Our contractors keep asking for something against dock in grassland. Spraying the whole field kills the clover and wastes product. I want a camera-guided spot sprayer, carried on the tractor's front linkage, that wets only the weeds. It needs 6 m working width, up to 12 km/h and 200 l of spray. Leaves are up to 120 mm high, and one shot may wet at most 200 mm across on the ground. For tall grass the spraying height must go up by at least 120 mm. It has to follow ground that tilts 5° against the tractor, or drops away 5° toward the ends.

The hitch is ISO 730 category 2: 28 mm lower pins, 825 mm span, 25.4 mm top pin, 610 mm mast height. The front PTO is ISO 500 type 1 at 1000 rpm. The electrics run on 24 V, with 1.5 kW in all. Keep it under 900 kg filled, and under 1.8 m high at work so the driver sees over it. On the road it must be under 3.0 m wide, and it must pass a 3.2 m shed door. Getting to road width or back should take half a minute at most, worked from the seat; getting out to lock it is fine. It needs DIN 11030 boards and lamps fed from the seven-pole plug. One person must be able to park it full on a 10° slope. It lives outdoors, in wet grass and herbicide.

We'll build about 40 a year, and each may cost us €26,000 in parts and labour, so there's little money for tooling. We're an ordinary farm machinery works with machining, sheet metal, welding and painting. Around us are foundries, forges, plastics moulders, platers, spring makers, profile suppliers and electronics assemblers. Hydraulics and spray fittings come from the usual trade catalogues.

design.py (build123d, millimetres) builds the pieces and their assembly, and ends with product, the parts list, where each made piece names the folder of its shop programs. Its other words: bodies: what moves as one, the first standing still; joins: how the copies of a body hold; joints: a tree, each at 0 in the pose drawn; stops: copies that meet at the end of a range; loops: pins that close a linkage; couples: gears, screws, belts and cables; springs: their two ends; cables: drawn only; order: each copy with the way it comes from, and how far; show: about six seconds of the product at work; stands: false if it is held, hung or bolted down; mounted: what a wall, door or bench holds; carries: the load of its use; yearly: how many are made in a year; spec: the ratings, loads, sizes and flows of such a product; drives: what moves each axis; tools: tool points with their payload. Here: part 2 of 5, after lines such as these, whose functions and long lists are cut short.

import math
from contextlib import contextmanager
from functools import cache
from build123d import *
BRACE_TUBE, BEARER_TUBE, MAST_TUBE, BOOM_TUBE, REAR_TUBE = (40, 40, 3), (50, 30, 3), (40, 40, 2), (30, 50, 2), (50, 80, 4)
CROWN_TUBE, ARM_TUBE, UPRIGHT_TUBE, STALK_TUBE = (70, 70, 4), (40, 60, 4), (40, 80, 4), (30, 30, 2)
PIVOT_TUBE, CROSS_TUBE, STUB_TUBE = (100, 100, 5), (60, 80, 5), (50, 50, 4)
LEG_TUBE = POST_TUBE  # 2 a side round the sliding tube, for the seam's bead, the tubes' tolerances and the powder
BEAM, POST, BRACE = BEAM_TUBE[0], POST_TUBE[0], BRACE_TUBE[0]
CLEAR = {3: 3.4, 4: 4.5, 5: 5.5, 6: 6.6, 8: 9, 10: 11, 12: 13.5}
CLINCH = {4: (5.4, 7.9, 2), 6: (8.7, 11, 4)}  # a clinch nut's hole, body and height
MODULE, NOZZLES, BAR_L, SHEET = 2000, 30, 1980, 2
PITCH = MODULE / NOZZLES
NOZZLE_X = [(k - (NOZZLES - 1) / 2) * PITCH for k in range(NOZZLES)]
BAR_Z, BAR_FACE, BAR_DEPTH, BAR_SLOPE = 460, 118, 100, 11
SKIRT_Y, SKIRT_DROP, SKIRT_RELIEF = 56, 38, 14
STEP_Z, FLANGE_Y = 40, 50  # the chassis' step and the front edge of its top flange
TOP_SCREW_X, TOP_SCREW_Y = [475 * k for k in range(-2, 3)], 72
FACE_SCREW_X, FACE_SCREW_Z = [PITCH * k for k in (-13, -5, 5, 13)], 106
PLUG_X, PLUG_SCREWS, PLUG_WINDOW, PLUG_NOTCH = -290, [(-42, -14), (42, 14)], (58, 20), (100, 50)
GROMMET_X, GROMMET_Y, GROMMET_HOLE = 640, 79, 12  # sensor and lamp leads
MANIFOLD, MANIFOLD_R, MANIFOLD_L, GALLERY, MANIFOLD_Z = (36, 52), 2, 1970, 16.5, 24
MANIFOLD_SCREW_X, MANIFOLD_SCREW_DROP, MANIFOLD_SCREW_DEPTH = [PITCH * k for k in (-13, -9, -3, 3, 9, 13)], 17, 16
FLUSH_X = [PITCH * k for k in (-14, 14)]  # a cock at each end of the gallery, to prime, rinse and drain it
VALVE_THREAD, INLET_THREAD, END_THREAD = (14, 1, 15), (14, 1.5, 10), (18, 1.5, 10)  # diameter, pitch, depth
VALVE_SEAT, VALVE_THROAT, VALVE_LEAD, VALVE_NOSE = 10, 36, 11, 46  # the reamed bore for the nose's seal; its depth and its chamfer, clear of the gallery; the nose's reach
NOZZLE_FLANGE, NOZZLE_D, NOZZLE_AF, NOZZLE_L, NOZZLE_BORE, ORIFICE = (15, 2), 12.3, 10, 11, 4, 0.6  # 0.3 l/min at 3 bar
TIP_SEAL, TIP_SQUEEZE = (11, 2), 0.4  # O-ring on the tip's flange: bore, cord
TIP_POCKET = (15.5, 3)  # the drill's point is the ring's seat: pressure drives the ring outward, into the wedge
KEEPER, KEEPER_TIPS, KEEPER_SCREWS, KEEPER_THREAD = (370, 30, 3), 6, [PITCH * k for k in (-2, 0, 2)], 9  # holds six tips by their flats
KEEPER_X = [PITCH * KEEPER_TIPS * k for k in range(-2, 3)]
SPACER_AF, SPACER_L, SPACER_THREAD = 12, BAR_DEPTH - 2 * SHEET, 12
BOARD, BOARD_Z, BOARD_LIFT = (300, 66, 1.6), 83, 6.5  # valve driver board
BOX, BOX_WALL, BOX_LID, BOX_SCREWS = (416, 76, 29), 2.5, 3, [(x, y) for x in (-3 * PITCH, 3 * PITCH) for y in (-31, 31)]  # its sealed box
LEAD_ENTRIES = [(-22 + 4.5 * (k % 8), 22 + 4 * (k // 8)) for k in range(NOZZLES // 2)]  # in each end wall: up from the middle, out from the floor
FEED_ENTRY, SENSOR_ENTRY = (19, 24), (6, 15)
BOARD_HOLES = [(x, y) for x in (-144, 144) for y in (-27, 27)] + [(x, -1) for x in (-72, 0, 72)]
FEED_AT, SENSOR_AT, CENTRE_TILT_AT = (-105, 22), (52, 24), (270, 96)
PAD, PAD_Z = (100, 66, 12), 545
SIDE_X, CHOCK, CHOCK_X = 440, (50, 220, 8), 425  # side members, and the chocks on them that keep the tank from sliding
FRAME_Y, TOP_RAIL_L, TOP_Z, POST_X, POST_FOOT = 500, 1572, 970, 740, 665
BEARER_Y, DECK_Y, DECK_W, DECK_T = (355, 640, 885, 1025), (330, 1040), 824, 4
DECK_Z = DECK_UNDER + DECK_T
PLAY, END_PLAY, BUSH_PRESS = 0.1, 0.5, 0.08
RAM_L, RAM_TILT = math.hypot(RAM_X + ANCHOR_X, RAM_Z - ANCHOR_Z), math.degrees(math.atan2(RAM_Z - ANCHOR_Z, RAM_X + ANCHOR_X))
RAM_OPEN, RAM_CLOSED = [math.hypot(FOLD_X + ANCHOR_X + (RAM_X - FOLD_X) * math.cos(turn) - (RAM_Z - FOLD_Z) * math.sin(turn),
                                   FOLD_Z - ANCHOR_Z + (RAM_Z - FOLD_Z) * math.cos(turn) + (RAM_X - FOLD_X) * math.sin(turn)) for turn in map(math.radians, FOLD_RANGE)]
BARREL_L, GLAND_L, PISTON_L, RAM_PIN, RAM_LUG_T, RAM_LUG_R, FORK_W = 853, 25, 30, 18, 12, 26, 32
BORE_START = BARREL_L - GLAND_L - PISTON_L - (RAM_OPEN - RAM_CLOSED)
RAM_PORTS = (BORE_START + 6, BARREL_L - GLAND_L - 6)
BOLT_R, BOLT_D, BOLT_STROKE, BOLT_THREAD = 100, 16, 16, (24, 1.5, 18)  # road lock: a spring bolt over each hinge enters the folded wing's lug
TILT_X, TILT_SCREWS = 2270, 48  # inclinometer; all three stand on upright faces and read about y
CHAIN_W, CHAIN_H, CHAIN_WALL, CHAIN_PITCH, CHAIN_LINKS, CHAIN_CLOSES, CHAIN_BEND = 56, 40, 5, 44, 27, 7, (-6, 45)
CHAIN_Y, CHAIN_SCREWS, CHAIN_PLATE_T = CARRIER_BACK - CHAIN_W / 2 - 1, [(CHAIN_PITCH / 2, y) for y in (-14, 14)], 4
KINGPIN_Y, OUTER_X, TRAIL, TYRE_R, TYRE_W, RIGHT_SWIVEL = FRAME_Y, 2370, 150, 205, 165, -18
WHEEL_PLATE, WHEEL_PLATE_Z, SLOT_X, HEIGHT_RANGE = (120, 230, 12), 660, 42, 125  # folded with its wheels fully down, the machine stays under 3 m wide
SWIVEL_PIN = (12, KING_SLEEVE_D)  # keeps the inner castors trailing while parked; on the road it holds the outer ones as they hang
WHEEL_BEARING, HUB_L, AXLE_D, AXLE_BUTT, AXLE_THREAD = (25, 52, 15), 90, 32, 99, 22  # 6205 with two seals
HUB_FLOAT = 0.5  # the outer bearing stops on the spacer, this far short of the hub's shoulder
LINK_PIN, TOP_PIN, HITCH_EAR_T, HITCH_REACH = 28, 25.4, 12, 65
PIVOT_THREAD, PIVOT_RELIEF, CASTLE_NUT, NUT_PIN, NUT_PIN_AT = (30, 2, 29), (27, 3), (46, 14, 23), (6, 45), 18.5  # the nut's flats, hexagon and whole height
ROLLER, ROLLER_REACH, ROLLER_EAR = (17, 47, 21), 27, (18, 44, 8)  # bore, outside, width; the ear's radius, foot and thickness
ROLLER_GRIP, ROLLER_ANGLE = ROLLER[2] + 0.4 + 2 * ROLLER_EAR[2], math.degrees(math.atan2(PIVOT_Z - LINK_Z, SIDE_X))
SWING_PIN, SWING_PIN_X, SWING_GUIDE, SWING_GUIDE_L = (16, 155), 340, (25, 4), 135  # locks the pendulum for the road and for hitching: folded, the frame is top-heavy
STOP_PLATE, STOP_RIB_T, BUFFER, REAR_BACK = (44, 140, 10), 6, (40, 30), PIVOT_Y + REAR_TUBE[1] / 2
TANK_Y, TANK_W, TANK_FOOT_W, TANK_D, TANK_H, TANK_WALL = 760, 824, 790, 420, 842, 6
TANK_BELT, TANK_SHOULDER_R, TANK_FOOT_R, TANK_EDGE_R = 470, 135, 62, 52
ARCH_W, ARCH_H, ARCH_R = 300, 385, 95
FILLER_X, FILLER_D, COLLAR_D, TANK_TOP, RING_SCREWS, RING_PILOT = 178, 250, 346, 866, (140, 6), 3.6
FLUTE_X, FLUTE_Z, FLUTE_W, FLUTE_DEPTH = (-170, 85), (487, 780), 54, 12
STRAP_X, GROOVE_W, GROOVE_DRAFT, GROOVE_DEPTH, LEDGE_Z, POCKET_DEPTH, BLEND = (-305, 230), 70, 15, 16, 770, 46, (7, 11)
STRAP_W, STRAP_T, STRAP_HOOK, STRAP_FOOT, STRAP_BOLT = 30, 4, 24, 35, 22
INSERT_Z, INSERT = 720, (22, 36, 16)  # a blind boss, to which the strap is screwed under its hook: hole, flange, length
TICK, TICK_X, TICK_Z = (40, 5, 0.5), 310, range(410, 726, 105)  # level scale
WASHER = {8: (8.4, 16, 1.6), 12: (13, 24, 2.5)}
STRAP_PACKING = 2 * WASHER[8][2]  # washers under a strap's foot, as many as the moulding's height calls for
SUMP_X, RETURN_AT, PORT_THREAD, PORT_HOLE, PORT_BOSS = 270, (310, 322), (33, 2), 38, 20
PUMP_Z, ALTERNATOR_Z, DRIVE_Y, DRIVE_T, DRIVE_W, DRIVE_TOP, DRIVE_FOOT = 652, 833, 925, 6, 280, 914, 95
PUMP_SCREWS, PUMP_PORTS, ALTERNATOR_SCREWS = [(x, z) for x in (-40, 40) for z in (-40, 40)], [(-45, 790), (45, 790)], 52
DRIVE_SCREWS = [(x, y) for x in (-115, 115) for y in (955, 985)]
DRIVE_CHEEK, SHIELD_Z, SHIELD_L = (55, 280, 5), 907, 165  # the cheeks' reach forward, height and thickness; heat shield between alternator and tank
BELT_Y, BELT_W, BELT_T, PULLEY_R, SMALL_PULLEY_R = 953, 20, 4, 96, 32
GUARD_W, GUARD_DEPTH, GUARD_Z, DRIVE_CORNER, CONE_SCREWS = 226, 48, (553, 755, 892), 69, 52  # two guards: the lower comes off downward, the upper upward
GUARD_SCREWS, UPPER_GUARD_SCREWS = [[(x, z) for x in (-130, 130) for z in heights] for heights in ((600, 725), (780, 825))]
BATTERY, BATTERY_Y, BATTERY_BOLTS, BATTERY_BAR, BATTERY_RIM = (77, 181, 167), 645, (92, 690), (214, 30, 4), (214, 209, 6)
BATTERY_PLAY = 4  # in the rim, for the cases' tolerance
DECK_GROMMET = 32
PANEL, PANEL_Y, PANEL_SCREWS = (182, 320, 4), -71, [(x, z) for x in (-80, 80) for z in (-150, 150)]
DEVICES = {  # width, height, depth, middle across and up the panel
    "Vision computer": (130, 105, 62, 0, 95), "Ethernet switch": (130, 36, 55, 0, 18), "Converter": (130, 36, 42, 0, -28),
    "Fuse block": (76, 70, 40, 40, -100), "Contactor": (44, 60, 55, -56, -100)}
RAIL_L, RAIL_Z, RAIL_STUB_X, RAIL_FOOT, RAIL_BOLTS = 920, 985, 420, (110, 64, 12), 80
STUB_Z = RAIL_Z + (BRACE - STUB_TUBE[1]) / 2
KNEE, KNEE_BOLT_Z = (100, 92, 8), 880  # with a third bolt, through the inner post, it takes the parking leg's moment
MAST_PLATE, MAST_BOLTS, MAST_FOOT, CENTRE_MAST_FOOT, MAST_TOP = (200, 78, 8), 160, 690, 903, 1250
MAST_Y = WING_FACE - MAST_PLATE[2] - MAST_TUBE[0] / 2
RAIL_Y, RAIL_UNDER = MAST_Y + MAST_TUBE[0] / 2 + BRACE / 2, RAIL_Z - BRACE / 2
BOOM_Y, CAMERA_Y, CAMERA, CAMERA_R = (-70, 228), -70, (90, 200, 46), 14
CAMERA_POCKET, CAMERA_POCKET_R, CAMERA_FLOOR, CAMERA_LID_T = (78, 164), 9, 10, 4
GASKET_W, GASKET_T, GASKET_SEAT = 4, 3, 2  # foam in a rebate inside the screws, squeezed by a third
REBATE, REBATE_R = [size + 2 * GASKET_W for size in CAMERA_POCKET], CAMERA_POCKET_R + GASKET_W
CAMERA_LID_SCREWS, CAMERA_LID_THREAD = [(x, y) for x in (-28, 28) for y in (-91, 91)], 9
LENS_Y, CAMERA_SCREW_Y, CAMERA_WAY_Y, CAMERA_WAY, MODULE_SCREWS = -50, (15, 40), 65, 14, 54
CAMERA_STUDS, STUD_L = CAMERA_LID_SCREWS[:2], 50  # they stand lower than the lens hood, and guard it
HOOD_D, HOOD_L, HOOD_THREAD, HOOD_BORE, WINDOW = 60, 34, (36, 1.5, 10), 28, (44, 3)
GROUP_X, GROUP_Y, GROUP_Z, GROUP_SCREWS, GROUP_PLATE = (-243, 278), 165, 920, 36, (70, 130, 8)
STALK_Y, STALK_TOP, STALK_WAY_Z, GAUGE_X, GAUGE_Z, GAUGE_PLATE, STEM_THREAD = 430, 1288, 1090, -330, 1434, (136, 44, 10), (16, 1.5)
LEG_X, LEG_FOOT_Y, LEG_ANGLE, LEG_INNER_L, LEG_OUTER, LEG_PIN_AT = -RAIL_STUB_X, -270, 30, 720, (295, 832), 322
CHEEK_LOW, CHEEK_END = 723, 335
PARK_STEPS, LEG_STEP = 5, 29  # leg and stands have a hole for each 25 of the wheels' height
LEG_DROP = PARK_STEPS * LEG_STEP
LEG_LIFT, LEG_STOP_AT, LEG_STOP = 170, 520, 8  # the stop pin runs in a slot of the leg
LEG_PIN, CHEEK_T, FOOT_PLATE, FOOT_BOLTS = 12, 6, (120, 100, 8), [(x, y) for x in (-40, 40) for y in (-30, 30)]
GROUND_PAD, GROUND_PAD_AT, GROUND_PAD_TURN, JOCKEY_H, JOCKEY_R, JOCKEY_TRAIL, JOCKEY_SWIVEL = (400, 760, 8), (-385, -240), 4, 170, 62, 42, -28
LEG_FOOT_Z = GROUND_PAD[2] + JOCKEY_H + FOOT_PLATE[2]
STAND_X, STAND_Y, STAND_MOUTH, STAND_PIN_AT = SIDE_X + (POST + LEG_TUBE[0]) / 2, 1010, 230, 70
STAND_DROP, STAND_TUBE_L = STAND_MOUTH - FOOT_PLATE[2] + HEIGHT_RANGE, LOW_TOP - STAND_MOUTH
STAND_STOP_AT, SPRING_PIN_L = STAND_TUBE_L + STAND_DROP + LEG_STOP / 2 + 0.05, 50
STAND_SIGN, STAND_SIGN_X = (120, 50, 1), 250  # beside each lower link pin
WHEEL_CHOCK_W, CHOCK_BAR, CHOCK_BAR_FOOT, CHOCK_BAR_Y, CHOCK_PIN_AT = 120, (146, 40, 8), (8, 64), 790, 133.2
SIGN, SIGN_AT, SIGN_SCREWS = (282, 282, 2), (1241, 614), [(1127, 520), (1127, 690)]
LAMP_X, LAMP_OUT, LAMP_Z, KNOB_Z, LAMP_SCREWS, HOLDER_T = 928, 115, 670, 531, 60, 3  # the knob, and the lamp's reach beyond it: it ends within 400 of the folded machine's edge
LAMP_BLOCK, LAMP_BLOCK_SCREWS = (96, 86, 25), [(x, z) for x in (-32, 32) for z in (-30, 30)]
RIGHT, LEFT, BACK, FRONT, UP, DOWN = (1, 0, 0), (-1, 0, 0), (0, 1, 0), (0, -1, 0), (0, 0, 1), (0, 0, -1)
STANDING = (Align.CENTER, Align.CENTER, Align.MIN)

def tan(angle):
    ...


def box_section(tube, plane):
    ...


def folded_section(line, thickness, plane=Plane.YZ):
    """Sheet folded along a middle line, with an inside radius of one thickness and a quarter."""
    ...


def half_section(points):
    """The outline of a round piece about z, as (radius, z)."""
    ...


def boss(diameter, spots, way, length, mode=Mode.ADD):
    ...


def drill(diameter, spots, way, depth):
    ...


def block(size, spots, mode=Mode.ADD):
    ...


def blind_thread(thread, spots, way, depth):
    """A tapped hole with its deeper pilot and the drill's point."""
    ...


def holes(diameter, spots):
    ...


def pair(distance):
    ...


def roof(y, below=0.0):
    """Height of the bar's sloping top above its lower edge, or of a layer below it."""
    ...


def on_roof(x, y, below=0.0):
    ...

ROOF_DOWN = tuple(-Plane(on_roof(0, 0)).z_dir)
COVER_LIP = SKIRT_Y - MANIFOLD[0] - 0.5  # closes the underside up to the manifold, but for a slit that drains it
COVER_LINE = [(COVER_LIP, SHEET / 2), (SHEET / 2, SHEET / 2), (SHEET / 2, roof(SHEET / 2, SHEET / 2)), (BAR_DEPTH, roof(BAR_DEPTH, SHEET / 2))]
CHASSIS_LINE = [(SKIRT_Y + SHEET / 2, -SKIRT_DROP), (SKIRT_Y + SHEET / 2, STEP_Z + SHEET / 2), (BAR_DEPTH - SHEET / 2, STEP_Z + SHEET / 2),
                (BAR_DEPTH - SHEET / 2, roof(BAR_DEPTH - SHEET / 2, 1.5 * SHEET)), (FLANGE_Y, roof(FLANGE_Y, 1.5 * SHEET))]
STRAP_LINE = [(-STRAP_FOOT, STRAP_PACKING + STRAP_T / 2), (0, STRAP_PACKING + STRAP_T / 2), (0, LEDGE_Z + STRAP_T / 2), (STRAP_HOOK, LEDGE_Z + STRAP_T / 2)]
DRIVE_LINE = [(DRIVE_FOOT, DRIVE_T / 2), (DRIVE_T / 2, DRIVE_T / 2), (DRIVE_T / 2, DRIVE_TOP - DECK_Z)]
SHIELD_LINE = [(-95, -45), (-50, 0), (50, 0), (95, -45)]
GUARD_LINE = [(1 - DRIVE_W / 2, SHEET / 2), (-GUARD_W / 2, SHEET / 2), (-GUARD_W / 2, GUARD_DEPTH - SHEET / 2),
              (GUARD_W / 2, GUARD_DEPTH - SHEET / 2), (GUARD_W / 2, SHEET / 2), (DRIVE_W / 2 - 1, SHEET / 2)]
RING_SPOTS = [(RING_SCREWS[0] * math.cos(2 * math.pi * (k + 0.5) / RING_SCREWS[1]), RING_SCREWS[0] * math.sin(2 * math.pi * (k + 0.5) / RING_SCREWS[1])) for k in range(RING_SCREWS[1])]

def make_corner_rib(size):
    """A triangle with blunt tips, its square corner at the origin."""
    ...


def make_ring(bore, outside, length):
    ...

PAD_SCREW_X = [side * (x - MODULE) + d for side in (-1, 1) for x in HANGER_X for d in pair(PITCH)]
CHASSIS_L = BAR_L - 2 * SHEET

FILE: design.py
def make_chassis():
    with BuildPart() as chassis:
        extrude(folded_section(CHASSIS_LINE, SHEET), amount=CHASSIS_L / 2, both=True)
        with BuildSketch(Plane.XZ.offset(-BAR_DEPTH)):  # the skirt's ends give way to a drooping wing
            for side in (-1, 1):
                end = side * CHASSIS_L / 2
                Polygon((end, -2), (end, -SKIRT_DROP), (end - side * SKIRT_RELIEF, -SKIRT_DROP), align=None)
        extrude(amount=BAR_DEPTH, dir=FRONT, mode=Mode.SUBTRACT)
        drill(CLEAR[5], [(x, SKIRT_Y, MANIFOLD_Z - MANIFOLD_SCREW_DROP) for x in MANIFOLD_SCREW_X], BACK, SHEET)
        drill(22, [(x, SKIRT_Y, MANIFOLD_Z) for x in (0, *FLUSH_X)], BACK, SHEET)
        drill(GROMMET_HOLE, [(x, GROMMET_Y, STEP_Z) for x in pair(2 * GROMMET_X)], UP, SHEET)
        drill(CLEAR[8], [(x, BAR_DEPTH, PAD_Z - BAR_Z) for x in PAD_SCREW_X], FRONT, SHEET)
        drill(CLEAR[6], [(x, BAR_DEPTH, FACE_SCREW_Z) for x in FACE_SCREW_X], FRONT, SHEET)
        drill(CLEAR[4], [(CENTRE_TILT_AT[0] + x, BAR_DEPTH, CENTRE_TILT_AT[1]) for x in pair(TILT_SCREWS)], FRONT, SHEET)
        drill(CLEAR[4], [(x, BAR_DEPTH, BOARD_Z + z) for x, z in BOX_SCREWS], FRONT, SHEET)
        drill(CLINCH[6][0], [on_roof(x, TOP_SCREW_Y).position for x in TOP_SCREW_X], ROOF_DOWN, 3 * SHEET)
        drill(CLINCH[4][0], [(on_roof(PLUG_X, TOP_SCREW_Y) * Pos(spot)).position for spot in PLUG_SCREWS], ROOF_DOWN, 3 * SHEET)
        with BuildSketch(Plane(on_roof(PLUG_X, TOP_SCREW_Y))):
            RectangleRounded(*PLUG_WINDOW, 3)
        extrude(amount=-3 * SHEET, mode=Mode.SUBTRACT)
    return chassis.part


def make_end_cap():
    gap = SHEET + 0.5
    with BuildPart() as cap:
        with BuildSketch():
            Polygon((gap, gap + 3), (gap + 3, gap), (COVER_LIP + 0.5, gap), (COVER_LIP + 0.5, 0), (SKIRT_Y + SHEET, 0), (SKIRT_Y + SHEET + 6, STEP_Z - 6), (BAR_DEPTH, STEP_Z), (BAR_DEPTH, roof(BAR_DEPTH, gap)),
                    (gap + 3, roof(gap + 3, gap)), (gap, roof(gap, gap) - 3), align=None)
        extrude(amount=SHEET)
    return cap.part


def make_cover(lamps=False):
    with BuildPart() as cover:
        extrude(folded_section(COVER_LINE, SHEET), amount=BAR_L / 2, both=True)
        drill(CLEAR[6], [(x, 0, FACE_SCREW_Z) for x in FACE_SCREW_X], BACK, SHEET)
        drill(CLEAR[6], [on_roof(x, TOP_SCREW_Y).position for x in TOP_SCREW_X], ROOF_DOWN, 2 * SHEET)
        block((PLUG_NOTCH[0], 2 * PLUG_NOTCH[1], 3 * SHEET), [on_roof(PLUG_X, BAR_DEPTH, 2 * SHEET)], Mode.SUBTRACT)
        if lamps:
            drill(CLEAR[6], [(side * LAMP_X + x, 0, KNOB_Z - BAR_Z + z) for side in (-1, 1) for x, z in LAMP_BLOCK_SCREWS], BACK, SHEET)
    return cover.part


def make_wing_cover():
    return make_cover()


def make_centre_cover():
    return make_cover(lamps=True)


VALVE_CORE = VALVE_THREAD[0] - VALVE_THREAD[1]
VALVE_LEAD_AT = VALVE_THROAT + (VALVE_CORE - VALVE_LEAD) / 2 / tan(59)


def make_manifold():
    # One gallery feeds 30 valves from above, each over its nozzle; a valve's thread, chamfer and seal bore are cut from one side
    width, height = MANIFOLD
    r, core, seat, thread = VALVE_THREAD[0] / 2, VALVE_CORE / 2, VALVE_SEAT / 2, VALVE_THREAD[2]
    cavity = make_turned([(0, 0), (r, 0), (r, -thread), (core, -thread), (core, -VALVE_THROAT), (VALVE_LEAD / 2, -VALVE_LEAD_AT),
                          (seat, seat - VALVE_LEAD / 2 - VALVE_LEAD_AT), (seat, -height), (0, -height)])
    top, under = [(x, 0, height / 2) for x in NOZZLE_X], [(x, 0, -height / 2) for x in NOZZLE_X]
    with BuildPart() as manifold:
        with BuildSketch(Plane.YZ):
            RectangleRounded(width, height, MANIFOLD_R)
            with Locations(Rot(Z=180)):
                Circle(GALLERY / 2, mode=Mode.SUBTRACT)
        extrude(amount=MANIFOLD_L / 2, both=True)
        with Locations(top):
            add(cavity, mode=Mode.SUBTRACT)
        drill(TIP_POCKET[0], under, UP, TIP_POCKET[1])
        with Locations([(x, y, z + TIP_POCKET[1]) for x, y, z in under]):
            Cone(TIP_POCKET[0] / 2, 0.1, (TIP_POCKET[0] / 2 - 0.1) / tan(59), align=STANDING, mode=Mode.SUBTRACT)
        blind_thread(4, [(x + dx, 0, -height / 2) for x in KEEPER_X for dx in KEEPER_SCREWS], UP, KEEPER_THREAD)
        drill(INLET_THREAD[0], [(x, width / 2, 0) for x in (0, *FLUSH_X)], FRONT, width / 2 - 3)
        for side in (-1, 1):
            drill(END_THREAD[0], [(side * MANIFOLD_L / 2, 0, 0)], (-side, 0, 0), END_THREAD[2])
        blind_thread(5, [(x, width / 2, -MANIFOLD_SCREW_DROP) for x in MANIFOLD_SCREW_X], FRONT, MANIFOLD_SCREW_DEPTH)
    return manifold.part


def make_tip_keeper():
    # Its holes fit the flats of ISO 8169 tips, and so set each fan along the bar
    with BuildSketch() as flats:
        Circle(NOZZLE_D / 2 + 0.2)
        Rectangle(2 * NOZZLE_D, NOZZLE_AF + 0.3, mode=Mode.INTERSECT)
    with BuildPart() as keeper:
        with BuildSketch():
            RectangleRounded(*KEEPER[:2], 6)
            with GridLocations(PITCH, 0, KEEPER_TIPS, 1):
                add(flats.sketch, mode=Mode.SUBTRACT)
            holes(CLEAR[4], [(x, 0) for x in KEEPER_SCREWS])
        extrude(amount=KEEPER[2])
    return keeper.part


def make_cover_spacer():
    with BuildPart() as spacer:
        with BuildSketch():
            RegularPolygon(SPACER_AF / 2, 6, major_radius=False)
        extrude(amount=SPACER_L)
        blind_thread(6, [(0, 0, 0)], UP, SPACER_THREAD)
        blind_thread(6, [(0, 0, SPACER_L)], DOWN, SPACER_THREAD)
    return spacer.part


def make_driver_board():
    # Switches the 30 valves of its bar
    with BuildPart() as board:
        with BuildSketch():
            Rectangle(*BOARD[:2])
            holes(3.2, BOARD_HOLES)
        extrude(amount=BOARD[2])
    return board.part


# ---------------------------------------------------------------- masts and cameras
def make_mast(foot=MAST_FOOT):
    with BuildPart() as mast:
        extrude(box_section(MAST_TUBE, Plane.XY), amount=MAST_TOP - foot)
    return mast.part


def make_centre_mast():
    return make_mast(CENTRE_MAST_FOOT)


def make_mast_plate():
    with BuildPart() as plate:
        with BuildSketch() as outline:
            Rectangle(*MAST_PLATE[:2])
            fillet(outline.vertices().group_by(Axis.Y)[0], 26)
            holes(CLEAR[12], [(x, 0) for x in pair(MAST_BOLTS)])
        extrude(amount=MAST_PLATE[2])
    return plate.part


def make_camera_arm():
    half = BOOM_TUBE[0] / 2
    with BuildPart() as arm:
        extrude(box_section(BOOM_TUBE, Plane.ZX.offset(BOOM_Y[0])), amount=BOOM_Y[1] - BOOM_Y[0])
        drill(CLEAR[6], [(0, CAMERA_Y + y, half) for y in CAMERA_SCREW_Y], DOWN, half)
        drill(12, [(0, CAMERA_Y + y, -half) for y in CAMERA_SCREW_Y], UP, half)
        drill(CAMERA_WAY, [(0, CAMERA_Y + CAMERA_WAY_Y, half)], DOWN, half)
        drill(20, [(0, MAST_Y, -half)], UP, half)
    return arm.part


def make_camera_housing():
    with BuildPart() as housing:
        with BuildSketch():
            RectangleRounded(*CAMERA[:2], CAMERA_R)
        extrude(amount=CAMERA[2])
        with BuildSketch(Plane.XY.offset(CAMERA_FLOOR)):
            RectangleRounded(*CAMERA_POCKET, CAMERA_POCKET_R)
        extrude(amount=CAMERA[2], mode=Mode.SUBTRACT)
        with BuildSketch(Plane.XY.offset(CAMERA[2])):
            RectangleRounded(*REBATE, REBATE_R)
        extrude(amount=-GASKET_SEAT, mode=Mode.SUBTRACT)
        drill(HOOD_THREAD[0], [(0, LENS_Y, 0)], UP, CAMERA_FLOOR)
        drill(CAMERA_WAY, [(0, CAMERA_WAY_Y, 0)], UP, CAMERA_FLOOR)
        drill(6, [(0, y, 0) for y in CAMERA_SCREW_Y], UP, CAMERA_FLOOR)
        drill(4, [(x, LENS_Y, 0) for x in pair(MODULE_SCREWS)], UP, CAMERA_FLOOR)
        blind_thread(4, [(x, y, CAMERA[2]) for x, y in CAMERA_LID_SCREWS], DOWN, CAMERA_LID_THREAD)
        blind_thread(4, CAMERA_STUDS, UP, CAMERA_LID_THREAD)
    return housing.part


def make_camera_lid():
    with BuildPart() as lid:
        with BuildSketch():
            RectangleRounded(*CAMERA[:2], CAMERA_R)
            holes(CLEAR[4], CAMERA_LID_SCREWS)
        extrude(amount=CAMERA_LID_T)
    return lid.part


def make_camera_gasket():
    # Seals the lid against rain and spray
    with BuildPart() as gasket:
        with BuildSketch():
            RectangleRounded(*REBATE, REBATE_R)
            RectangleRounded(*CAMERA_POCKET, CAMERA_POCKET_R, mode=Mode.SUBTRACT)
        extrude(amount=GASKET_T)
    return gasket.part


HOOD_RELIEF, WINDOW_SEAT = (33.8, 2), (WINDOW[0] + 0.2, WINDOW[1] + 1)


def make_lens_hood():
    r, stem = HOOD_THREAD[0] / 2, HOOD_THREAD[2]
    with BuildPart() as hood:
        revolve(half_section([(HOOD_BORE / 2, stem), (r - 1, stem), (r, stem - 1), (r, HOOD_RELIEF[1]), (HOOD_RELIEF[0] / 2, HOOD_RELIEF[1]), (HOOD_RELIEF[0] / 2, 0),
                              (HOOD_D / 2 - 0.5, 0), (HOOD_D / 2, -0.5), (HOOD_D / 2, 1 - HOOD_L), (HOOD_D / 2 - 1, -HOOD_L), (HOOD_BORE / 2, -HOOD_L)]), Axis.Z)
        drill(WINDOW_SEAT[0], [(0, 0, -HOOD_L)], UP, WINDOW_SEAT[1])
    return hood.part


# ---------------------------------------------------------------- black rail and parking leg
def make_rail():
    with BuildPart() as rail:
        extrude(box_section(BRACE_TUBE, Plane.YZ), amount=RAIL_L / 2, both=True)
    return rail.part


def make_rail_stub():
    with BuildPart() as stub:
        extrude(box_section(STUB_TUBE, Plane.ZX), amount=FRAME_Y - POST / 2 - RAIL_FOOT[2] - RAIL_Y - BRACE / 2)
    return stub.part


def make_rail_foot():
    half, top, (x, z) = RAIL_FOOT[0] / 2, STUB_Z - TOP_Z + RAIL_FOOT[1] / 2, (SIDE_X - RAIL_STUB_X, KNEE_BOLT_Z - TOP_Z)
    low = top - RAIL_FOOT[1]
    with BuildPart() as foot:
        with BuildSketch() as outline:
            Polygon((-half, top), (-half, low), (-KNEE[2], low - 14), (-KNEE[2], z - 20), (x + 20, z - 20), (half, low), (half, top), align=None)
            fillet(outline.vertices(), 6)
            holes(CLEAR[10], [(dx, 0) for dx in pair(RAIL_BOLTS)] + [(x, z)])
        extrude(amount=RAIL_FOOT[2])
    return foot.part


def make_rail_knee():
    return make_corner_rib(KNEE)


def make_valve_bracket():
    with BuildPart() as bracket:
        with BuildSketch():
            with Locations((0, 30)):
                RectangleRounded(*GROUP_PLATE[:2], 8)
            holes(CLEAR[6], [(x, 0) for x in pair(GROUP_SCREWS)])
        extrude(amount=GROUP_PLATE[2])
    return bracket.part


def make_gauge_post():
    foot = RAIL_Z + BRACE / 2
    with BuildPart() as post:
        extrude(box_section(STALK_TUBE, Plane.XY), amount=STALK_TOP - foot)
        drill(GROMMET_HOLE, [(-STALK_TUBE[0] / 2, 0, STALK_WAY_Z - foot)], RIGHT, 10)
    return post.part


def make_gauge_plate():
    reach = GAUGE_X + RAIL_STUB_X
    with BuildPart() as plate:
        with BuildSketch():
            with Locations((reach / 2, 0)):
                RectangleRounded(*GAUGE_PLATE[:2], 8)
            holes(STEM_THREAD[0], [(0, 0), (reach, 0)])
        extrude(amount=GAUGE_PLATE[2])
    return plate.part


def along_leg(length, across=0):
    """(y, z) of a point on the parking leg."""
    sin, cos = math.sin(math.radians(LEG_ANGLE)), math.cos(math.radians(LEG_ANGLE))
    return LEG_FOOT_Y + length * sin + across * cos, LEG_FOOT_Z + length * cos - across * sin


def make_leg_cheek():
    # Passes under the rail, and is welded along the stub's side
    back, front, top = RAIL_Y + BRACE / 2, RAIL_Y - BRACE / 2, RAIL_UNDER + 30
    with BuildPart() as cheek:
        with BuildSketch():
            Polygon(along_leg(CHEEK_LOW, -18), along_leg(CHEEK_LOW, 18), (back, RAIL_UNDER - 40), (CHEEK_END, RAIL_UNDER), (CHEEK_END, top), (back, top), (back, RAIL_UNDER),
                    (front, RAIL_UNDER), (front, top), along_leg(LEG_OUTER[1] + 50, -18), align=None)
        extrude(amount=CHEEK_T)
    return cheek.part


def make_leg_tube():
    with BuildPart() as tube:
        extrude(box_section(LEG_TUBE, Plane.XY.offset(LEG_OUTER[0])), amount=LEG_OUTER[1] - LEG_OUTER[0])
        drill(LEG_PIN + 0.2, [(-LEG_TUBE[0] / 2, 0, LEG_PIN_AT)], RIGHT, LEG_TUBE[0])
        drill(LEG_STOP + 0.4, [(0, -LEG_TUBE[0] / 2, LEG_STOP_AT)], BACK, LEG_TUBE[0])
    return tube.part


LEG_SLOT, LEG_SLOT_AT = LEG_LIFT + LEG_DROP, LEG_STOP_AT + (LEG_DROP - LEG_LIFT) / 2


def make_leg():
    with BuildPart() as leg:
        extrude(box_section(BRACE_TUBE, Plane.XY.offset(-BRACE)), amount=LEG_INNER_L + BRACE)
        split(bisect_by=Plane((0, 0, 0), z_dir=(0, -tan(LEG_ANGLE), 1)), keep=Keep.TOP)
        drill(LEG_PIN + 0.2, [(-BRACE / 2, 0, LEG_PIN_AT + z) for z in (-LEG_LIFT, *range(0, LEG_DROP + 1, LEG_STEP))], RIGHT, BRACE)
        with BuildSketch(Plane.XZ):
            with Locations((0, LEG_SLOT_AT)):
                SlotCenterToCenter(LEG_SLOT, LEG_STOP + 0.4, rotation=90)
        extrude(amount=BRACE, both=True, mode=Mode.SUBTRACT)
    return leg.part


def make_leg_foot():
    with BuildPart() as foot:
        with BuildSketch():
            RectangleRounded(*FOOT_PLATE[:2], 10)
            holes(CLEAR[8], FOOT_BOLTS)
        extrude(amount=FOOT_PLATE[2])
    return foot.part


def make_stand_tube():
    with BuildPart() as tube:
        extrude(box_section(LEG_TUBE, Plane.XY), amount=STAND_TUBE_L)
        drill(LEG_PIN + 0.2, [(-LEG_TUBE[0] / 2, 0, STAND_PIN_AT)], RIGHT, LEG_TUBE[0])
    return tube.part


def make_stand():
    # Pinned one hole short of the ground, it lets the machine be rolled, and catches it if it rocks back
    step = HEIGHT_RANGE // PARK_STEPS
    with BuildPart() as stand:
        extrude(box_section(BRACE_TUBE, Plane.XY), amount=STAND_STOP_AT + 2 * LEG_STOP)
        drill(LEG_PIN + 0.2, [(-BRACE / 2, 0, STAND_PIN_AT + z) for z in (0, *range(STAND_DROP - HEIGHT_RANGE - step, STAND_DROP + 1, step))], RIGHT, BRACE)
        drill(LEG_STOP, [(0, -BRACE / 2, STAND_STOP_AT)], BACK, BRACE)
    return stand.part


def make_chock_bar():
    # Its wide foot keeps the chock off the seam, and a linch pin keeps the chock on the bar
    with BuildPart() as bar:
        with BuildSketch():
            Rectangle(*CHOCK_BAR[:2], align=(Align.MIN, Align.CENTER))
            Rectangle(*CHOCK_BAR_FOOT, align=(Align.MIN, Align.CENTER))
            holes(CLEAR[10], [(CHOCK_PIN_AT, 0)])
        extrude(amount=CHOCK_BAR[2])
    return bar.part


def make_ground_pad():
    with BuildPart() as pad:
        with BuildSketch():
            RectangleRounded(*GROUND_PAD[:2], 5)
        extrude(amount=GROUND_PAD[2])
    return pad.part


# ---------------------------------------------------------------- tank and drive
def creases(part):
    """The edges at which two faces meet at an angle."""
    normals = {}
    for face in part.faces():
        for edge in face.edges():
            normals.setdefault(edge, []).append(face.normal_at(edge @ 0.5))
    return [edge for edge, ways in normals.items() if ways[0].get_angle(ways[-1]) > 5]


def strap_groove():
    """The room for a strap: a groove up the tank's back, and a pocket with a ledge for its hook."""
    face, top = TANK_D / 2, TANK_TOP + 40
    with BuildPart() as groove:
        with BuildSketch(Plane.YZ) as side:
            Polygon((face + 10, -20), (face + 10, top), (face - POCKET_DEPTH, top), (face - POCKET_DEPTH, LEDGE_Z), (face - GROOVE_DEPTH, LEDGE_Z), (face - GROOVE_DEPTH, -20), align=None)
            fillet(side.vertices().group_by(Axis.Y)[1], BLEND[1])
        extrude(amount=GROOVE_W, both=True)
        for way in (-1, 1):
            split(bisect_by=Plane((way * GROOVE_W / 2, face, 0), z_dir=(-way, tan(GROOVE_DRAFT), 0)))
        fillet([edge for edge in creases(groove.part) if edge.center().Y < face - 10 and -19 < edge.center().Z < top - 1], BLEND[0])
    return groove.part


@cache
def tank_form():
    """The tank's outside, without its level scale."""
    with BuildPart() as tank:
        with BuildSketch(Plane.XZ) as front:
            half = [(TANK_FOOT_W / 2, 0), (TANK_W / 2, TANK_BELT), (TANK_W / 2 - 6, TANK_H)]
            Polygon(*half, *[(-x, z) for x, z in reversed(half)], align=None)
            Rectangle(ARCH_W, 2 * ARCH_H, mode=Mode.SUBTRACT)
            for z, radius in ((0, TANK_FOOT_R), (ARCH_H, ARCH_R), (TANK_BELT, 1500), (TANK_H, TANK_SHOULDER_R)):
                fillet([corner for corner in front.vertices() if abs(corner.Y - z) < 0.01], radius)
        extrude(amount=TANK_D / 2, both=True)
        ends = tank.faces().sort_by(Axis.Y)
        fillet(ends[0].edges() + ends[-1].edges(), TANK_EDGE_R)
        with BuildSketch(Plane.XZ) as collar:
            rim = FILLER_X + COLLAR_D / 2
            Polygon((FILLER_X, TANK_TOP - 120), (rim + 20, TANK_TOP - 120), (rim, TANK_TOP), (FILLER_X, TANK_TOP), align=None)
            fillet(collar.vertices().group_by(Axis.Y)[-1].sort_by(Axis.X)[-1], 14)
        revolve(axis=Axis((FILLER_X, 0, 0), UP))
        fillet(creases(tank.part), 12)
        for side in (-1, 1):  # the back has the front's flutes
            with BuildSketch(Plane((0, side * (TANK_D / 2 + 5), 0), x_dir=RIGHT, z_dir=(0, -side, 0))):
                with Locations([(x, side * sum(FLUTE_Z) / 2) for x in FLUTE_X]):
                    SlotOverall(FLUTE_Z[1] - FLUTE_Z[0] + 8, FLUTE_W + 8, rotation=90)
            extrude(amount=FLUTE_DEPTH + 5, taper=40, mode=Mode.SUBTRACT)
        floors = [face for face in tank.faces().filter_by(Plane.XZ) if abs(face.center().Y) < TANK_D / 2 - 1]
        mouths = [wire for face in tank.faces().filter_by(Plane.XZ) for wire in face.inner_wires()]
        fillet([edge for rim in floors + mouths for edge in rim.edges()], 8)
        groove = strap_groove()
        with Locations([Pos(X=x) * Rot(Z=turn) for x in STRAP_X for turn in (0, 180)]):
            add(groove, mode=Mode.SUBTRACT)
        fillet(creases(tank.part), BLEND[1])
    return tank.part.solid()


def marked_tank_form():
    """The tank's outside, as the mould gives it."""
    form = tank_form()
    with BuildPart() as tank:
        add(form)
        with BuildSketch(Plane.XZ.offset(TANK_D / 2)):
            with Locations([(TICK_X, z) for z in TICK_Z]):
                SlotOverall(*TICK[:2])
        extrude(amount=-TICK[2], taper=30, mode=Mode.SUBTRACT)
    return tank.part.solid()


INSERTS = [((x, side * (TANK_D / 2 - GROOVE_DEPTH), INSERT_Z), (0, side, 0)) for x in STRAP_X for side in (-1, 1)]  # place, way out


def make_tank():
    outside, room = marked_tank_form(), tank_form().offset_3d([], -TANK_WALL, kind=Kind.ARC)
    with BuildPart() as tank:
        add(outside)
        add(room, mode=Mode.SUBTRACT)
        drill(FILLER_D, [(FILLER_X, 0, TANK_TOP)], DOWN, 2 * TANK_WALL)
        drill(RING_PILOT, [(FILLER_X + x, y, TANK_TOP) for x, y in RING_SPOTS], DOWN, 2 * TANK_WALL)
        drill(PORT_HOLE, [(x, 0, 0) for x in pair(2 * SUMP_X)], UP, 2 * TANK_WALL)
        drill(PORT_HOLE, [(RETURN_AT[0], -TANK_D / 2, RETURN_AT[1])], BACK, 2 * TANK_WALL)
        for spot, out in INSERTS:
            drill(INSERT[0], [spot], -Vector(out), 2 * TANK_WALL)
    return tank.part


def make_tank_strap():
    with BuildPart() as strap:
        extrude(folded_section(STRAP_LINE, STRAP_T), amount=STRAP_W / 2, both=True)
        drill(CLEAR[8], [(0, -STRAP_BOLT, STRAP_PACKING)], UP, STRAP_T)
        with BuildSketch(Plane.XZ):  # the hook carries; the screw in this slot keeps it on its ledge
            with Locations((0, INSERT_Z)):
                SlotOverall(20, CLEAR[8], rotation=90)
        extrude(amount=STRAP_T, both=True, mode=Mode.SUBTRACT)
    return strap.part


def make_drive_plate():
    # Pump and alternator hang on it under the tank's arch
    pump, alternator, top = PUMP_Z - DECK_Z, ALTERNATOR_Z - DECK_Z, DRIVE_TOP - DECK_Z
    with BuildPart() as plate:
        extrude(folded_section(DRIVE_LINE, DRIVE_T), amount=DRIVE_W / 2, both=True)
        with BuildSketch(Plane.XZ):
            for side in (-1, 1):
                Polygon((side * DRIVE_W / 2, top - DRIVE_CORNER), (side * DRIVE_W / 2, top), (side * (DRIVE_W / 2 - DRIVE_CORNER), top), align=None)
            holes_at = [(x, alternator) for x in pair(2 * ALTERNATOR_SCREWS)]
            with Locations(holes_at):  # slots to tension the belt
                SlotOverall(26, CLEAR[8], rotation=90)
            with Locations((0, alternator)):  # passes the small pulley
                SlotOverall(2 * SMALL_PULLEY_R + 32, 2 * SMALL_PULLEY_R + 14, rotation=90)
        extrude(amount=DRIVE_T, dir=BACK, mode=Mode.SUBTRACT)
        drill(50, [(0, 0, pump)], BACK, DRIVE_T)
        drill(CLEAR[10], [(x, 0, pump + z) for x, z in PUMP_SCREWS], BACK, DRIVE_T)
        drill(6, [(x, 0, z - DECK_Z) for x, z in GUARD_SCREWS + UPPER_GUARD_SCREWS], BACK, DRIVE_T)
        drill(CLEAR[8], [(x, y - DRIVE_Y, 0) for x, y in DRIVE_SCREWS], UP, DRIVE_T)
    return plate.part


def make_drive_cheek():
    # Stiffens the drive plate, and stands on the deck over the bearers before and behind it
    reach, height, thickness = DRIVE_CHEEK
    with BuildPart() as cheek:
        with BuildSketch():
            Polygon((-reach, 0), (DRIVE_FOOT, 0), (DRIVE_FOOT, 10), (DRIVE_T + 8, height), (-8, height), (-reach, 10), align=None)
        extrude(amount=thickness)
    return cheek.part


def make_heat_shield():
    # Turns the alternator's hot air forward and down, with an air gap to the tank above it
    with BuildPart() as shield:
        extrude(folded_section(SHIELD_LINE, SHEET), amount=SHIELD_L, dir=RIGHT)
    return shield.part


def guard_sheet(low, high, screws):
    """x runs up the guard from the pump's axis, z away from the drive plate."""
    with BuildPart() as guard:
        extrude(folded_section(GUARD_LINE, SHEET, Plane.YZ.offset(low - PUMP_Z)), amount=high - low, dir=RIGHT)
        drill(CLEAR[6], [(z - PUMP_Z, x, 0) for x, z in screws], UP, SHEET)
    return guard.part


def make_belt_guard():
    # Covers the pump's pulley, and carries the PTO cone
    sheet = guard_sheet(GUARD_Z[0], GUARD_Z[1] - 1, GUARD_SCREWS)
    with BuildPart() as guard:
        add(sheet)
        drill(60, [(0, 0, GUARD_DEPTH)], DOWN, SHEET)
        drill(CLINCH[6][0], [(0, y, GUARD_DEPTH) for y in pair(2 * CONE_SCREWS)], DOWN, SHEET)
    return guard.part


def make_upper_guard():
    # Covers the alternator's pulley; its flanges stop short of the tank's arch
    sheet = guard_sheet(*GUARD_Z[1:], UPPER_GUARD_SCREWS)
    with BuildPart() as guard:
        add(sheet)
        block((80, 24, SHEET), [(DRIVE_TOP - DRIVE_CORNER + 40 - PUMP_Z, y, 0) for y in pair(GUARD_W + 38)], Mode.SUBTRACT)
    return guard.part


def make_guard_lid():
    with BuildPart() as lid:
        with BuildSketch():
            RectangleRounded(GUARD_W + SHEET, GUARD_DEPTH, 4)
        extrude(amount=SHEET)
    return lid.part


def make_battery_rim():
    # Keeps the two batteries from sliding
    with BuildPart() as rim:
        with BuildSketch():
            RectangleRounded(*BATTERY_RIM[:2], 8)
            Rectangle(2 * BATTERY[0] + BATTERY_PLAY, BATTERY[1] + BATTERY_PLAY, mode=Mode.SUBTRACT)
            holes(CLEAR[8], [(x, BATTERY_BOLTS[1] - BATTERY_Y) for x in pair(2 * BATTERY_BOLTS[0])])
        extrude(amount=BATTERY_RIM[2])
    return rim.part


def make_battery_bar():
    with BuildPart() as bar:
        with BuildSketch():
            RectangleRounded(*BATTERY_BAR[:2], 5)
            holes(CLEAR[8], [(x, 0) for x in pair(2 * BATTERY_BOLTS[0])])
        extrude(amount=BATTERY_BAR[2])
    return bar.part

def device_screws(name):
    width, _, _, x, z = DEVICES[name]
    return [(x + dx, z) for dx in pair(width + 12)]


def make_panel():
    # The cabinet's mounting panel
    with BuildPart() as panel:
        with BuildSketch():
            RectangleRounded(*PANEL[:2], 5)
            holes(CLEAR[5], PANEL_SCREWS)
            holes(4, [spot for name in DEVICES for spot in device_screws(name)])
        extrude(amount=PANEL[2])
    return panel.part


# ---------------------------------------------------------------- warning boards
def make_warning_board():
    # DIN 11030, form B
    with BuildPart() as board:
        with BuildSketch():
            RectangleRounded(*SIGN[:2], 4)
            holes(CLEAR[5], [(x - SIGN_AT[0], z - SIGN_AT[1]) for x, z in SIGN_SCREWS])
        extrude(amount=SIGN[2])
    return board.part


def make_stand_sign():
    # Printed: let down both stands before uncoupling
    with BuildPart() as sign:
        with BuildSketch():
            RectangleRounded(*STAND_SIGN[:2], 4)
        extrude(amount=STAND_SIGN[2])
    return sign.part


def make_lamp_holder():
    with BuildPart() as holder:
        with BuildSketch():
            with Locations((28 + LAMP_OUT / 2, 69)):
                RectangleRounded(160 + LAMP_OUT, 244, 10)
            holes(CLEAR[10], [(0, 0)] + LAMP_BLOCK_SCREWS)  # the block's screw heads locate it
            holes(CLEAR[5], [(LAMP_OUT + x, LAMP_Z - KNOB_Z) for x in pair(LAMP_SCREWS)] + [(x - LAMP_X, z - KNOB_Z) for x, z in SIGN_SCREWS])
            holes(14, [(LAMP_OUT, LAMP_Z - KNOB_Z)])
            with Locations((0, 68)):
                SlotOverall(28, 14, rotation=90, mode=Mode.SUBTRACT)
        extrude(amount=HOLDER_T)
    return holder.part


def make_lamp_block():
    with BuildPart() as pad:
        with BuildSketch():
            RectangleRounded(*LAMP_BLOCK[:2], 8)
            holes(10, [(0, 0)])
            holes(CLEAR[6], LAMP_BLOCK_SCREWS)
        extrude(amount=LAMP_BLOCK[2])
    return pad.part


# ---------------------------------------------------------------- standard parts
SOCKET_HEAD = {3: (5.5, 2.5), 4: (7, 3), 5: (8.5, 4), 6: (10, 5), 8: (13, 6), 10: (16, 8), 12: (18, 10)}
BUTTON_HEAD = {4: (7.6, 2.2, 2.5), 5: (9.5, 2.75, 3), 6: (10.5, 3.3, 4), 8: (14, 4.4, 5)}
HEXAGON = {4: (7, 2.8, 3.2, 5), 5: (8, 3.5, 4.7, 6.2), 6: (10, 4, 5.2, 7), 8: (13, 5.3, 6.8, 9.2), 10: (16, 6.4, 8.4, 11.4), 12: (18, 7.5, 10.8, 14.4)}  # flats, head, nut, with insert


def hexagon(flats, z=0):
    with BuildSketch(Plane.XY.offset(z)) as sketch:
        RegularPolygon(flats / 2, 6, major_radius=False)
    return sketch.sketch


def make_socket_screw(d, length):
    head, key = SOCKET_HEAD[d]
    with BuildPart() as screw:
        revolve(half_section([(0, -length), (d / 2, -length), (d / 2, 0), (head / 2, 0), (head / 2, 0.9 * d), (0.45 * head, d), (0, d)]), Axis.Z)
        extrude(hexagon(key, d), amount=-0.55 * d, mode=Mode.SUBTRACT)
    return screw.part


def make_button_screw(d, length):
    head, high, key = BUTTON_HEAD[d]
    with BuildPart() as screw:
        revolve(half_section([(0, -length), (d / 2, -length), (d / 2, 0), (head / 2, 0), (head / 2, 0.15 * high), (0.45 * head, 0.4 * high), (0.24 * head, high), (0, high)]), Axis.Z)
        extrude(hexagon(key, high), amount=-0.6 * high, mode=Mode.SUBTRACT)
    return screw.part


def make_hex_bolt(d, length):
    with BuildPart() as bolt:
        extrude(hexagon(HEXAGON[d][0]), amount=HEXAGON[d][1])
        boss(d, [(0, 0, 0)], DOWN, length)
    return bolt.part


def make_lock_nut(d):
    flats, _, high, whole = HEXAGON[d]
    with BuildPart() as nut:
        extrude(hexagon(flats), amount=high)
        boss(0.9 * flats, [(0, 0, 0)], UP, whole)
        drill(d, [(0, 0, 0)], UP, whole)
    return nut.part


def make_thin_nut():
    with BuildPart() as nut:
        extrude(hexagon(24), amount=8)
        drill(STEM_THREAD[0], [(0, 0, 0)], UP, 8)
    return nut.part


def make_castle_nut():
    flats, high, whole = CASTLE_NUT
    with BuildPart() as nut:
        extrude(hexagon(flats), amount=high)
        boss(flats - 4, [(0, 0, 0)], UP, whole)
        drill(PIVOT_THREAD[0], [(0, 0, 0)], UP, whole)
        block((2 * flats, 7, whole), [Pos(Z=NUT_PIN_AT - 3.5) * Rot(Z=turn) for turn in (0, 60, 120)], Mode.SUBTRACT)
    return nut.part


def make_nut_pin():
    """Drawn a tenth over its hole; free, it is half a millimetre over."""
    return Pos(Z=-NUT_PIN[1] / 2) * make_ring(NUT_PIN[0] - 2.4, NUT_PIN[0] + 0.1, NUT_PIN[1])


def make_tip_seal():
    with BuildPart() as seal:
        Torus(sum(TIP_SEAL) / 2, TIP_SEAL[1] / 2)
    return seal.part


def make_washer(d):
    return make_ring(*WASHER[d])


def make_turned(points):
    with BuildPart() as part:
        revolve(half_section(points), Axis.Z)
    return part.part


def make_sunk_screw():
    return make_turned([(0, -20), (3, -20), (3, -3.72), (6.72, 0), (0, 0)])


def make_tapping_screw():
    return make_turned([(0, -16), (0.5, -16), (2.4, -12.2), (2.4, 0), (4.55, 0), (4.55, 2.3), (3, 4), (0, 4)])


def make_set_screw():
    return make_turned([(0, -12), (3.4, -12), (4, -11.4), (4, 0), (0, 0)])


def make_clinch_nut(d):
    shank, body, high = CLINCH[d]
    return make_turned([(d / 2, -0.9), (shank / 2, -0.9), (shank / 2, 0), (body / 2, 0), (body / 2, high), (d / 2, high)])


def make_bush(size):
    bore, seat, length, flange, lip = size
    outside = seat + BUSH_PRESS
    return make_turned([(bore / 2, lip - length), (outside / 2 - 0.5, lip - length), (outside / 2, lip - length + 1), (outside / 2, 0), (flange / 2, 0), (flange / 2, lip), (bore / 2, lip)])


def make_grommet(hole=GROMMET_HOLE, sheet=SHEET):
    r = hole / 2
    return make_turned([(r - 2.5, -3), (r + 2, -3), (r + 2, 0), (r, 0), (r, sheet), (r + 0.7, sheet), (r - 1, sheet + 3), (r - 2.5, sheet + 3)])


def make_deck_grommet():
    return make_grommet(DECK_GROMMET, DECK_T)


def make_cable_seal():
    # Drawn as it is before it is squeezed into its hole and round its cable
    r = CAMERA_WAY / 2 + 0.5
    return make_turned([(2.8, -CAMERA_FLOOR + 1), (r - 1, -CAMERA_FLOOR + 1), (r, -CAMERA_FLOOR + 3), (r, 0), (9, 0), (9, 2), (2.8, 2)])


def make_stud():
    return make_turned([(0, -STUD_L), (2, -STUD_L), (2, 0), (0, 0)])


PLUG_SKIRT, PLUG_RIB, PLUG_RIBS, PLUG_GRIP = 8, 1, (3, 5.5, 8), 0.04  # the ribs are drawn squeezed; free, they stand 0.5 over the bore all round


def make_tube_plug(tube):
    width, height, wall = tube

    def over_bore(by, mode=Mode.ADD):
        RectangleRounded(width - 2 * (wall - by), height - 2 * (wall - by), max(wall + by, 0.5), mode=mode)

    with BuildPart() as plug:
        with BuildSketch():
            RectangleRounded(width, height, 2 * wall)
        extrude(amount=3)
        with BuildSketch():
            over_bore(-1)
            over_bore(-3, Mode.SUBTRACT)
        extrude(amount=-PLUG_SKIRT)
        with BuildSketch(*[Plane.XY.offset(-depth) for depth in PLUG_RIBS]):
            over_bore(PLUG_GRIP)
            over_bore(-3, Mode.SUBTRACT)
        extrude(amount=PLUG_RIB)
    return plug.part


CIRCLIP, STOP_CLIP, LINCH_AT = (12, 23, 1.3), (6, 12, 0.7), 5.2  # DIN 6799: groove, outside, thickness


def make_clevis_pin(diameter=RAM_PIN, grip=FORK_W, clip=CIRCLIP):
    r, groove, root, width = diameter / 2 - PLAY / 2, grip + END_PLAY / 2, clip[0] / 2, clip[2] + 0.05
    head, end = 0.75 * diameter, grip + 6
    return make_turned([(0, 4), (head, 4), (head, 0), (r, 0), (r, -groove), (root, -groove), (root, -groove - width), (r, -groove - width), (r, 1 - end), (r - 1, -end), (0, -end)])


def make_stop_pin():
    return make_clevis_pin(LEG_STOP, LEG_TUBE[0], STOP_CLIP)


def make_roller_pin():
    return make_clevis_pin(ROLLER[0], ROLLER_GRIP)


def make_circlip(size=CIRCLIP):
    groove, outside, thickness = size
    with BuildPart() as clip:
        with BuildSketch():
            Circle(outside / 2)
            Circle(groove / 2, mode=Mode.SUBTRACT)
            Rectangle(outside, 0.85 * groove, align=(Align.MIN, Align.CENTER), mode=Mode.SUBTRACT)
        extrude(amount=thickness)
    return clip.part


def make_stop_clip():
    return make_circlip(STOP_CLIP)


def make_spring_pin():
    """Drawn a tenth over its hole; free, it is half a millimetre over."""
    return Pos(Z=-SPRING_PIN_L / 2) * make_ring(LEG_STOP - 3, LEG_STOP + 0.1, SPRING_PIN_L)


def make_hitch_pin(diameter, gap):
    grip = gap + 2 * HITCH_EAR_T
    with BuildPart() as pin:
        revolve(half_section([(0, 10), (diameter / 2 + 5, 10), (diameter / 2 + 5, 0), (diameter / 2, 0), (diameter / 2, -grip - 18), (diameter / 2 - 4, -grip - 24), (0, -grip - 24)]), Axis.Z)
        block((36, HITCH_REACH - 0.2, 10), [(0, (0.2 - HITCH_REACH) / 2, 0)])  # the flag that keeps it from turning
        drill(10, [(-diameter, 0, -grip - LINCH_AT)], RIGHT, 2 * diameter)
    return pin.part


def make_linch_pin():
    with BuildPart() as pin:
        boss(10, [(0, 0, 0)], DOWN, 42)
        block((10, 14, 12), [(0, 0, 0)])
        with Locations(Pos(0, 0, 26) * Rot(Y=90)):
            Torus(18, 1.7)
    return pin.part


def make_lock_pin(diameter=LEG_PIN, grip=50):
    r, end = diameter / 2, -grip - 15
    return make_turned([(0, 26), (r + 4, 26), (r + 4, 20), (r, 16), (r, 6), (r + 3, 4), (r + 3, 0), (r, 0), (r, end + 3), (r - 2, end), (0, end)])


def make_swing_pin():
    return make_lock_pin(*SWING_PIN)


def make_swivel_pin():
    return make_lock_pin(*SWIVEL_PIN)


BOLT_BODY_L = 36


def make_bolt_body():
    with BuildPart() as body:
        boss(BOLT_THREAD[0], [(0, 0, 0)], DOWN, BOLT_THREAD[2])
        extrude(hexagon(30), amount=12)
        boss(BOLT_THREAD[0], [(0, 0, 0)], UP, BOLT_BODY_L)
        drill(BOLT_D + PLAY, [(0, 0, BOLT_BODY_L)], DOWN, BOLT_BODY_L + BOLT_THREAD[2])
    return body.part


def make_lock_bolt():
    r, tip, knob = BOLT_D / 2, -BOLT_THREAD[2], BOLT_BODY_L + BOLT_STROKE
    return make_turned([(0, tip), (r - 2, tip), (r, tip + 3), (r, knob), (13, knob), (13, knob + 12), (21, knob + 16), (21, knob + 22), (15, knob + 26), (0, knob + 26)])


def make_star_knob():
    with BuildPart() as knob:
        with BuildSketch(Plane.XY.offset(16)) as star:
            SlotOverall(74, 26)
            SlotOverall(74, 26, rotation=90)
            fillet([corner for corner in star.vertices() if math.hypot(corner.X, corner.Y) < 20], 8)
        extrude(amount=16)
        fillet(knob.faces().sort_by(Axis.Z)[-1].edges(), 4)
        boss(26, [(0, 0, 0)], UP, 16)
        boss(10, [(0, 0, 0)], DOWN, 14)
    return knob.part


def make_clamp_lever():
    with BuildPart() as lever:
        boss(12, [(0, 0, 0)], DOWN, 30)
        boss(23, [(0, 0, 0)], UP, 34)
        boss(12, [(0, 0, 26)], RIGHT, 78)
    return lever.part


def make_buffer():
    return make_turned([(0, -10), (4, -10), (4, 0), (BUFFER[0] / 2, 0), (BUFFER[0] / 2, BUFFER[1]), (0, BUFFER[1])])


# ---------------------------------------------------------------- bought units
def make_tyre():
    half, rim = TYRE_W / 2, 102
    with BuildPart() as tyre:
        with BuildSketch(Plane.XZ):
            with BuildLine():
                Polyline((rim, 62), (rim, -62), (rim + 14, -62))
                Spline((rim + 14, -62), (rim + 52, -half), (TYRE_R - 18, 9 - half), (TYRE_R - 6, -58))
                ThreePointArc((TYRE_R - 6, -58), (TYRE_R, 0), (TYRE_R - 6, 58))
                Spline((TYRE_R - 6, 58), (TYRE_R - 18, half - 9), (rim + 52, half), (rim + 14, 62))
                Line((rim + 14, 62), (rim, 62))
            make_face()
            with Locations([(TYRE_R, z) for z in (-50, -30, -10, 10, 30, 50)]):
                Rectangle(18, 5, mode=Mode.SUBTRACT)
        revolve(axis=Axis.Z)
    return tyre.part


def make_rim():
    seat, end = (WHEEL_BEARING[1] - 0.015) / 2, HUB_L / 2  # N7 seats, as the outer rings turn
    half = [(seat - 3, end - WHEEL_BEARING[2]), (seat, end - WHEEL_BEARING[2]), (seat, end), (seat + 5, end), (seat + 5, 14), (58, 14), (66, 3), (84, 3), (88, 34), (98, 44),
            (98, 66), (112, 70), (116, 66), (114, 62), (102, 62)]
    with BuildPart() as rim:
        revolve(half_section(half + [(r, -z) for r, z in reversed(half)]), Axis.Z)
        drill(2 * seat, [(0, 0, end)], DOWN, WHEEL_BEARING[2] + HUB_FLOAT)
        boss(8, [(76, 0, 0)], UP, 36)
    return rim.part


def make_barrel():
    with BuildPart() as barrel:
        with BuildSketch(Plane.XZ):
            Circle(24)
            Rectangle(50, 44, align=(Align.MIN, Align.CENTER))
        extrude(amount=FORK_W / 2, both=True)
        block((80, RAM_LUG_T + 1, 60), [(0, 0, -30)], Mode.SUBTRACT)
        drill(RAM_PIN, [(0, -FORK_W / 2, 0)], BACK, FORK_W)
        boss(50, [(46, 0, 0)], RIGHT, BARREL_L - 46)
        boss(18, [(x, 0, 0) for x in RAM_PORTS], UP, 38)
        drill(40, [(60, 0, 0)], RIGHT, BORE_START - 80)  # a dry extension behind the bottom
        drill(40, [(BORE_START, 0, 0)], RIGHT, BARREL_L - GLAND_L - BORE_START)
        drill(22.2, [(BORE_START, 0, 0)], RIGHT, BARREL_L)
        drill(6, [(x, 0, 0) for x in RAM_PORTS], UP, 38)
    return barrel.part


def make_piston_rod():
    piston = BORE_START + RAM_L - RAM_CLOSED
    with BuildPart() as rod:
        with BuildSketch(Plane.XZ):
            with Locations((RAM_L, 0)):
                Circle(22)
                Rectangle(58, 36, align=(Align.MAX, Align.CENTER))
        extrude(amount=FORK_W / 2, both=True)
        block((84, RAM_LUG_T + 1, 60), [(RAM_L, 0, -30)], Mode.SUBTRACT)
        drill(RAM_PIN, [(RAM_L, -FORK_W / 2, 0)], BACK, FORK_W)
        boss(22, [(piston, 0, 0)], RIGHT, RAM_L - 50 - piston)
        boss(39.8, [(piston, 0, 0)], RIGHT, PISTON_L)
    return rod.part


def make_carrier_link():
    """Its outer ears take the pins on the inner ears of the link before."""
    r, pitch, half, ear, play, pin = CHAIN_H / 2, CHAIN_PITCH, CHAIN_W / 2, CHAIN_WALL / 2 - 0.1, 0.3, 10
    with BuildPart() as link:
        with BuildSketch() as middle:
            with Locations((pitch / 2, 0)):
                Rectangle(18, CHAIN_H)
            holes(CHAIN_H + 2 * play, [(0, 0), (pitch, 0)])
        extrude(amount=half, both=True)
        block((pitch, CHAIN_H - 6, CHAIN_W - 2 * CHAIN_WALL), [(pitch / 2, 0, CHAIN_WALL - half)], Mode.SUBTRACT)
        for side in (-1, 1):
            for x, face in ((0, half), (pitch, half - CHAIN_WALL + ear)):
                with BuildSketch(Plane.XY.offset(side * face)):
                    with Locations((x, 0)):
                        Circle(r)
                    with Locations(((x + pitch / 2) / 2, 0)):
                        Rectangle(pitch / 2, CHAIN_H)
                extrude(amount=-side * ear)
            boss(pin, [(pitch, 0, side * (half - CHAIN_WALL))], (0, 0, side), CHAIN_WALL - play)
        drill(pin + play, [(0, 0, -half)], UP, CHAIN_W)
    return link.part


def make_carrier_end():
    link = make_carrier_link()
    with BuildPart() as end:
        add(link)
        for side in (-1, 1):
            spots = [(*spot, side * (CHAIN_W / 2 + 1)) for spot in CHAIN_SCREWS]
            boss(10, spots, (0, 0, -side), 1)
            drill(5, spots, (0, 0, -side), CHAIN_WALL + 1)
    return end.part


VALVE_SOCKET = (16, 28)


def make_valve():
    # Coil, plunger, spring and seat in one cartridge
    nose = VALVE_SEAT - 0.05
    with BuildPart() as valve:
        revolve(half_section([(1.2, -VALVE_NOSE), (nose / 2 - 0.5, -VALVE_NOSE), (nose / 2, 1 - VALVE_NOSE), (nose / 2, -14), (VALVE_THREAD[0] / 2, -14), (VALVE_THREAD[0] / 2, 0), (13, 0), (13, 42), (6, 42), (6, 48), (0, 48), (0, -24), (1.2, -24)]), Axis.Z)
        block((14, 8, 16), [(0, VALVE_SOCKET[0] - 4, VALVE_SOCKET[1] - 8)])
        drill(2.4, [(-nose, 0, -MANIFOLD[1] / 2)], RIGHT, 2 * nose)
    return valve.part


def make_nozzle():
    # The slit and its groove lie along the flats
    with BuildPart() as nozzle:
        with BuildSketch():
            Circle(NOZZLE_D / 2)
            Rectangle(NOZZLE_D + 1, NOZZLE_AF, mode=Mode.INTERSECT)
        extrude(amount=-NOZZLE_L)
        boss(NOZZLE_FLANGE[0], [(0, 0, 0)], UP, NOZZLE_FLANGE[1])
        drill(NOZZLE_BORE, [(0, 0, NOZZLE_FLANGE[1])], DOWN, NOZZLE_L - 1)
        drill(ORIFICE, [(0, 0, 0)], DOWN, NOZZLE_L)
        block((NOZZLE_D + 1, 1.5, 1.5), [(0, 0, -NOZZLE_L)], Mode.SUBTRACT)
    return nozzle.part


def make_board_box():
    # Its unused entries stay shut by their membranes
    length, height, depth = BOX
    with BuildPart() as box:
        Box(*BOX, align=STANDING)
        block((length - 2 * BOX_WALL, height - 2 * BOX_WALL, depth), [(0, 0, BOX_WALL)], Mode.SUBTRACT)
        block((12, 10, depth), BOX_SCREWS)
        boss(7, BOARD_HOLES, UP, BOARD_LIFT)
        drill(3, [(x, y, BOARD_LIFT) for x, y in BOARD_HOLES], DOWN, 5.2)
        drill(4, BOX_SCREWS, UP, 10)
        drill(4, [(x, y, depth) for x, y in BOX_SCREWS], DOWN, 10)
        for side in (-1, 1):
            for d, entries in ((2.7, LEAD_ENTRIES), (6.2, [FEED_ENTRY]), (5.2, [SENSOR_ENTRY])):
                drill(d, [(side * length / 2, *entry) for entry in entries], (-side, 0, 0), BOX_WALL)
    return box.part
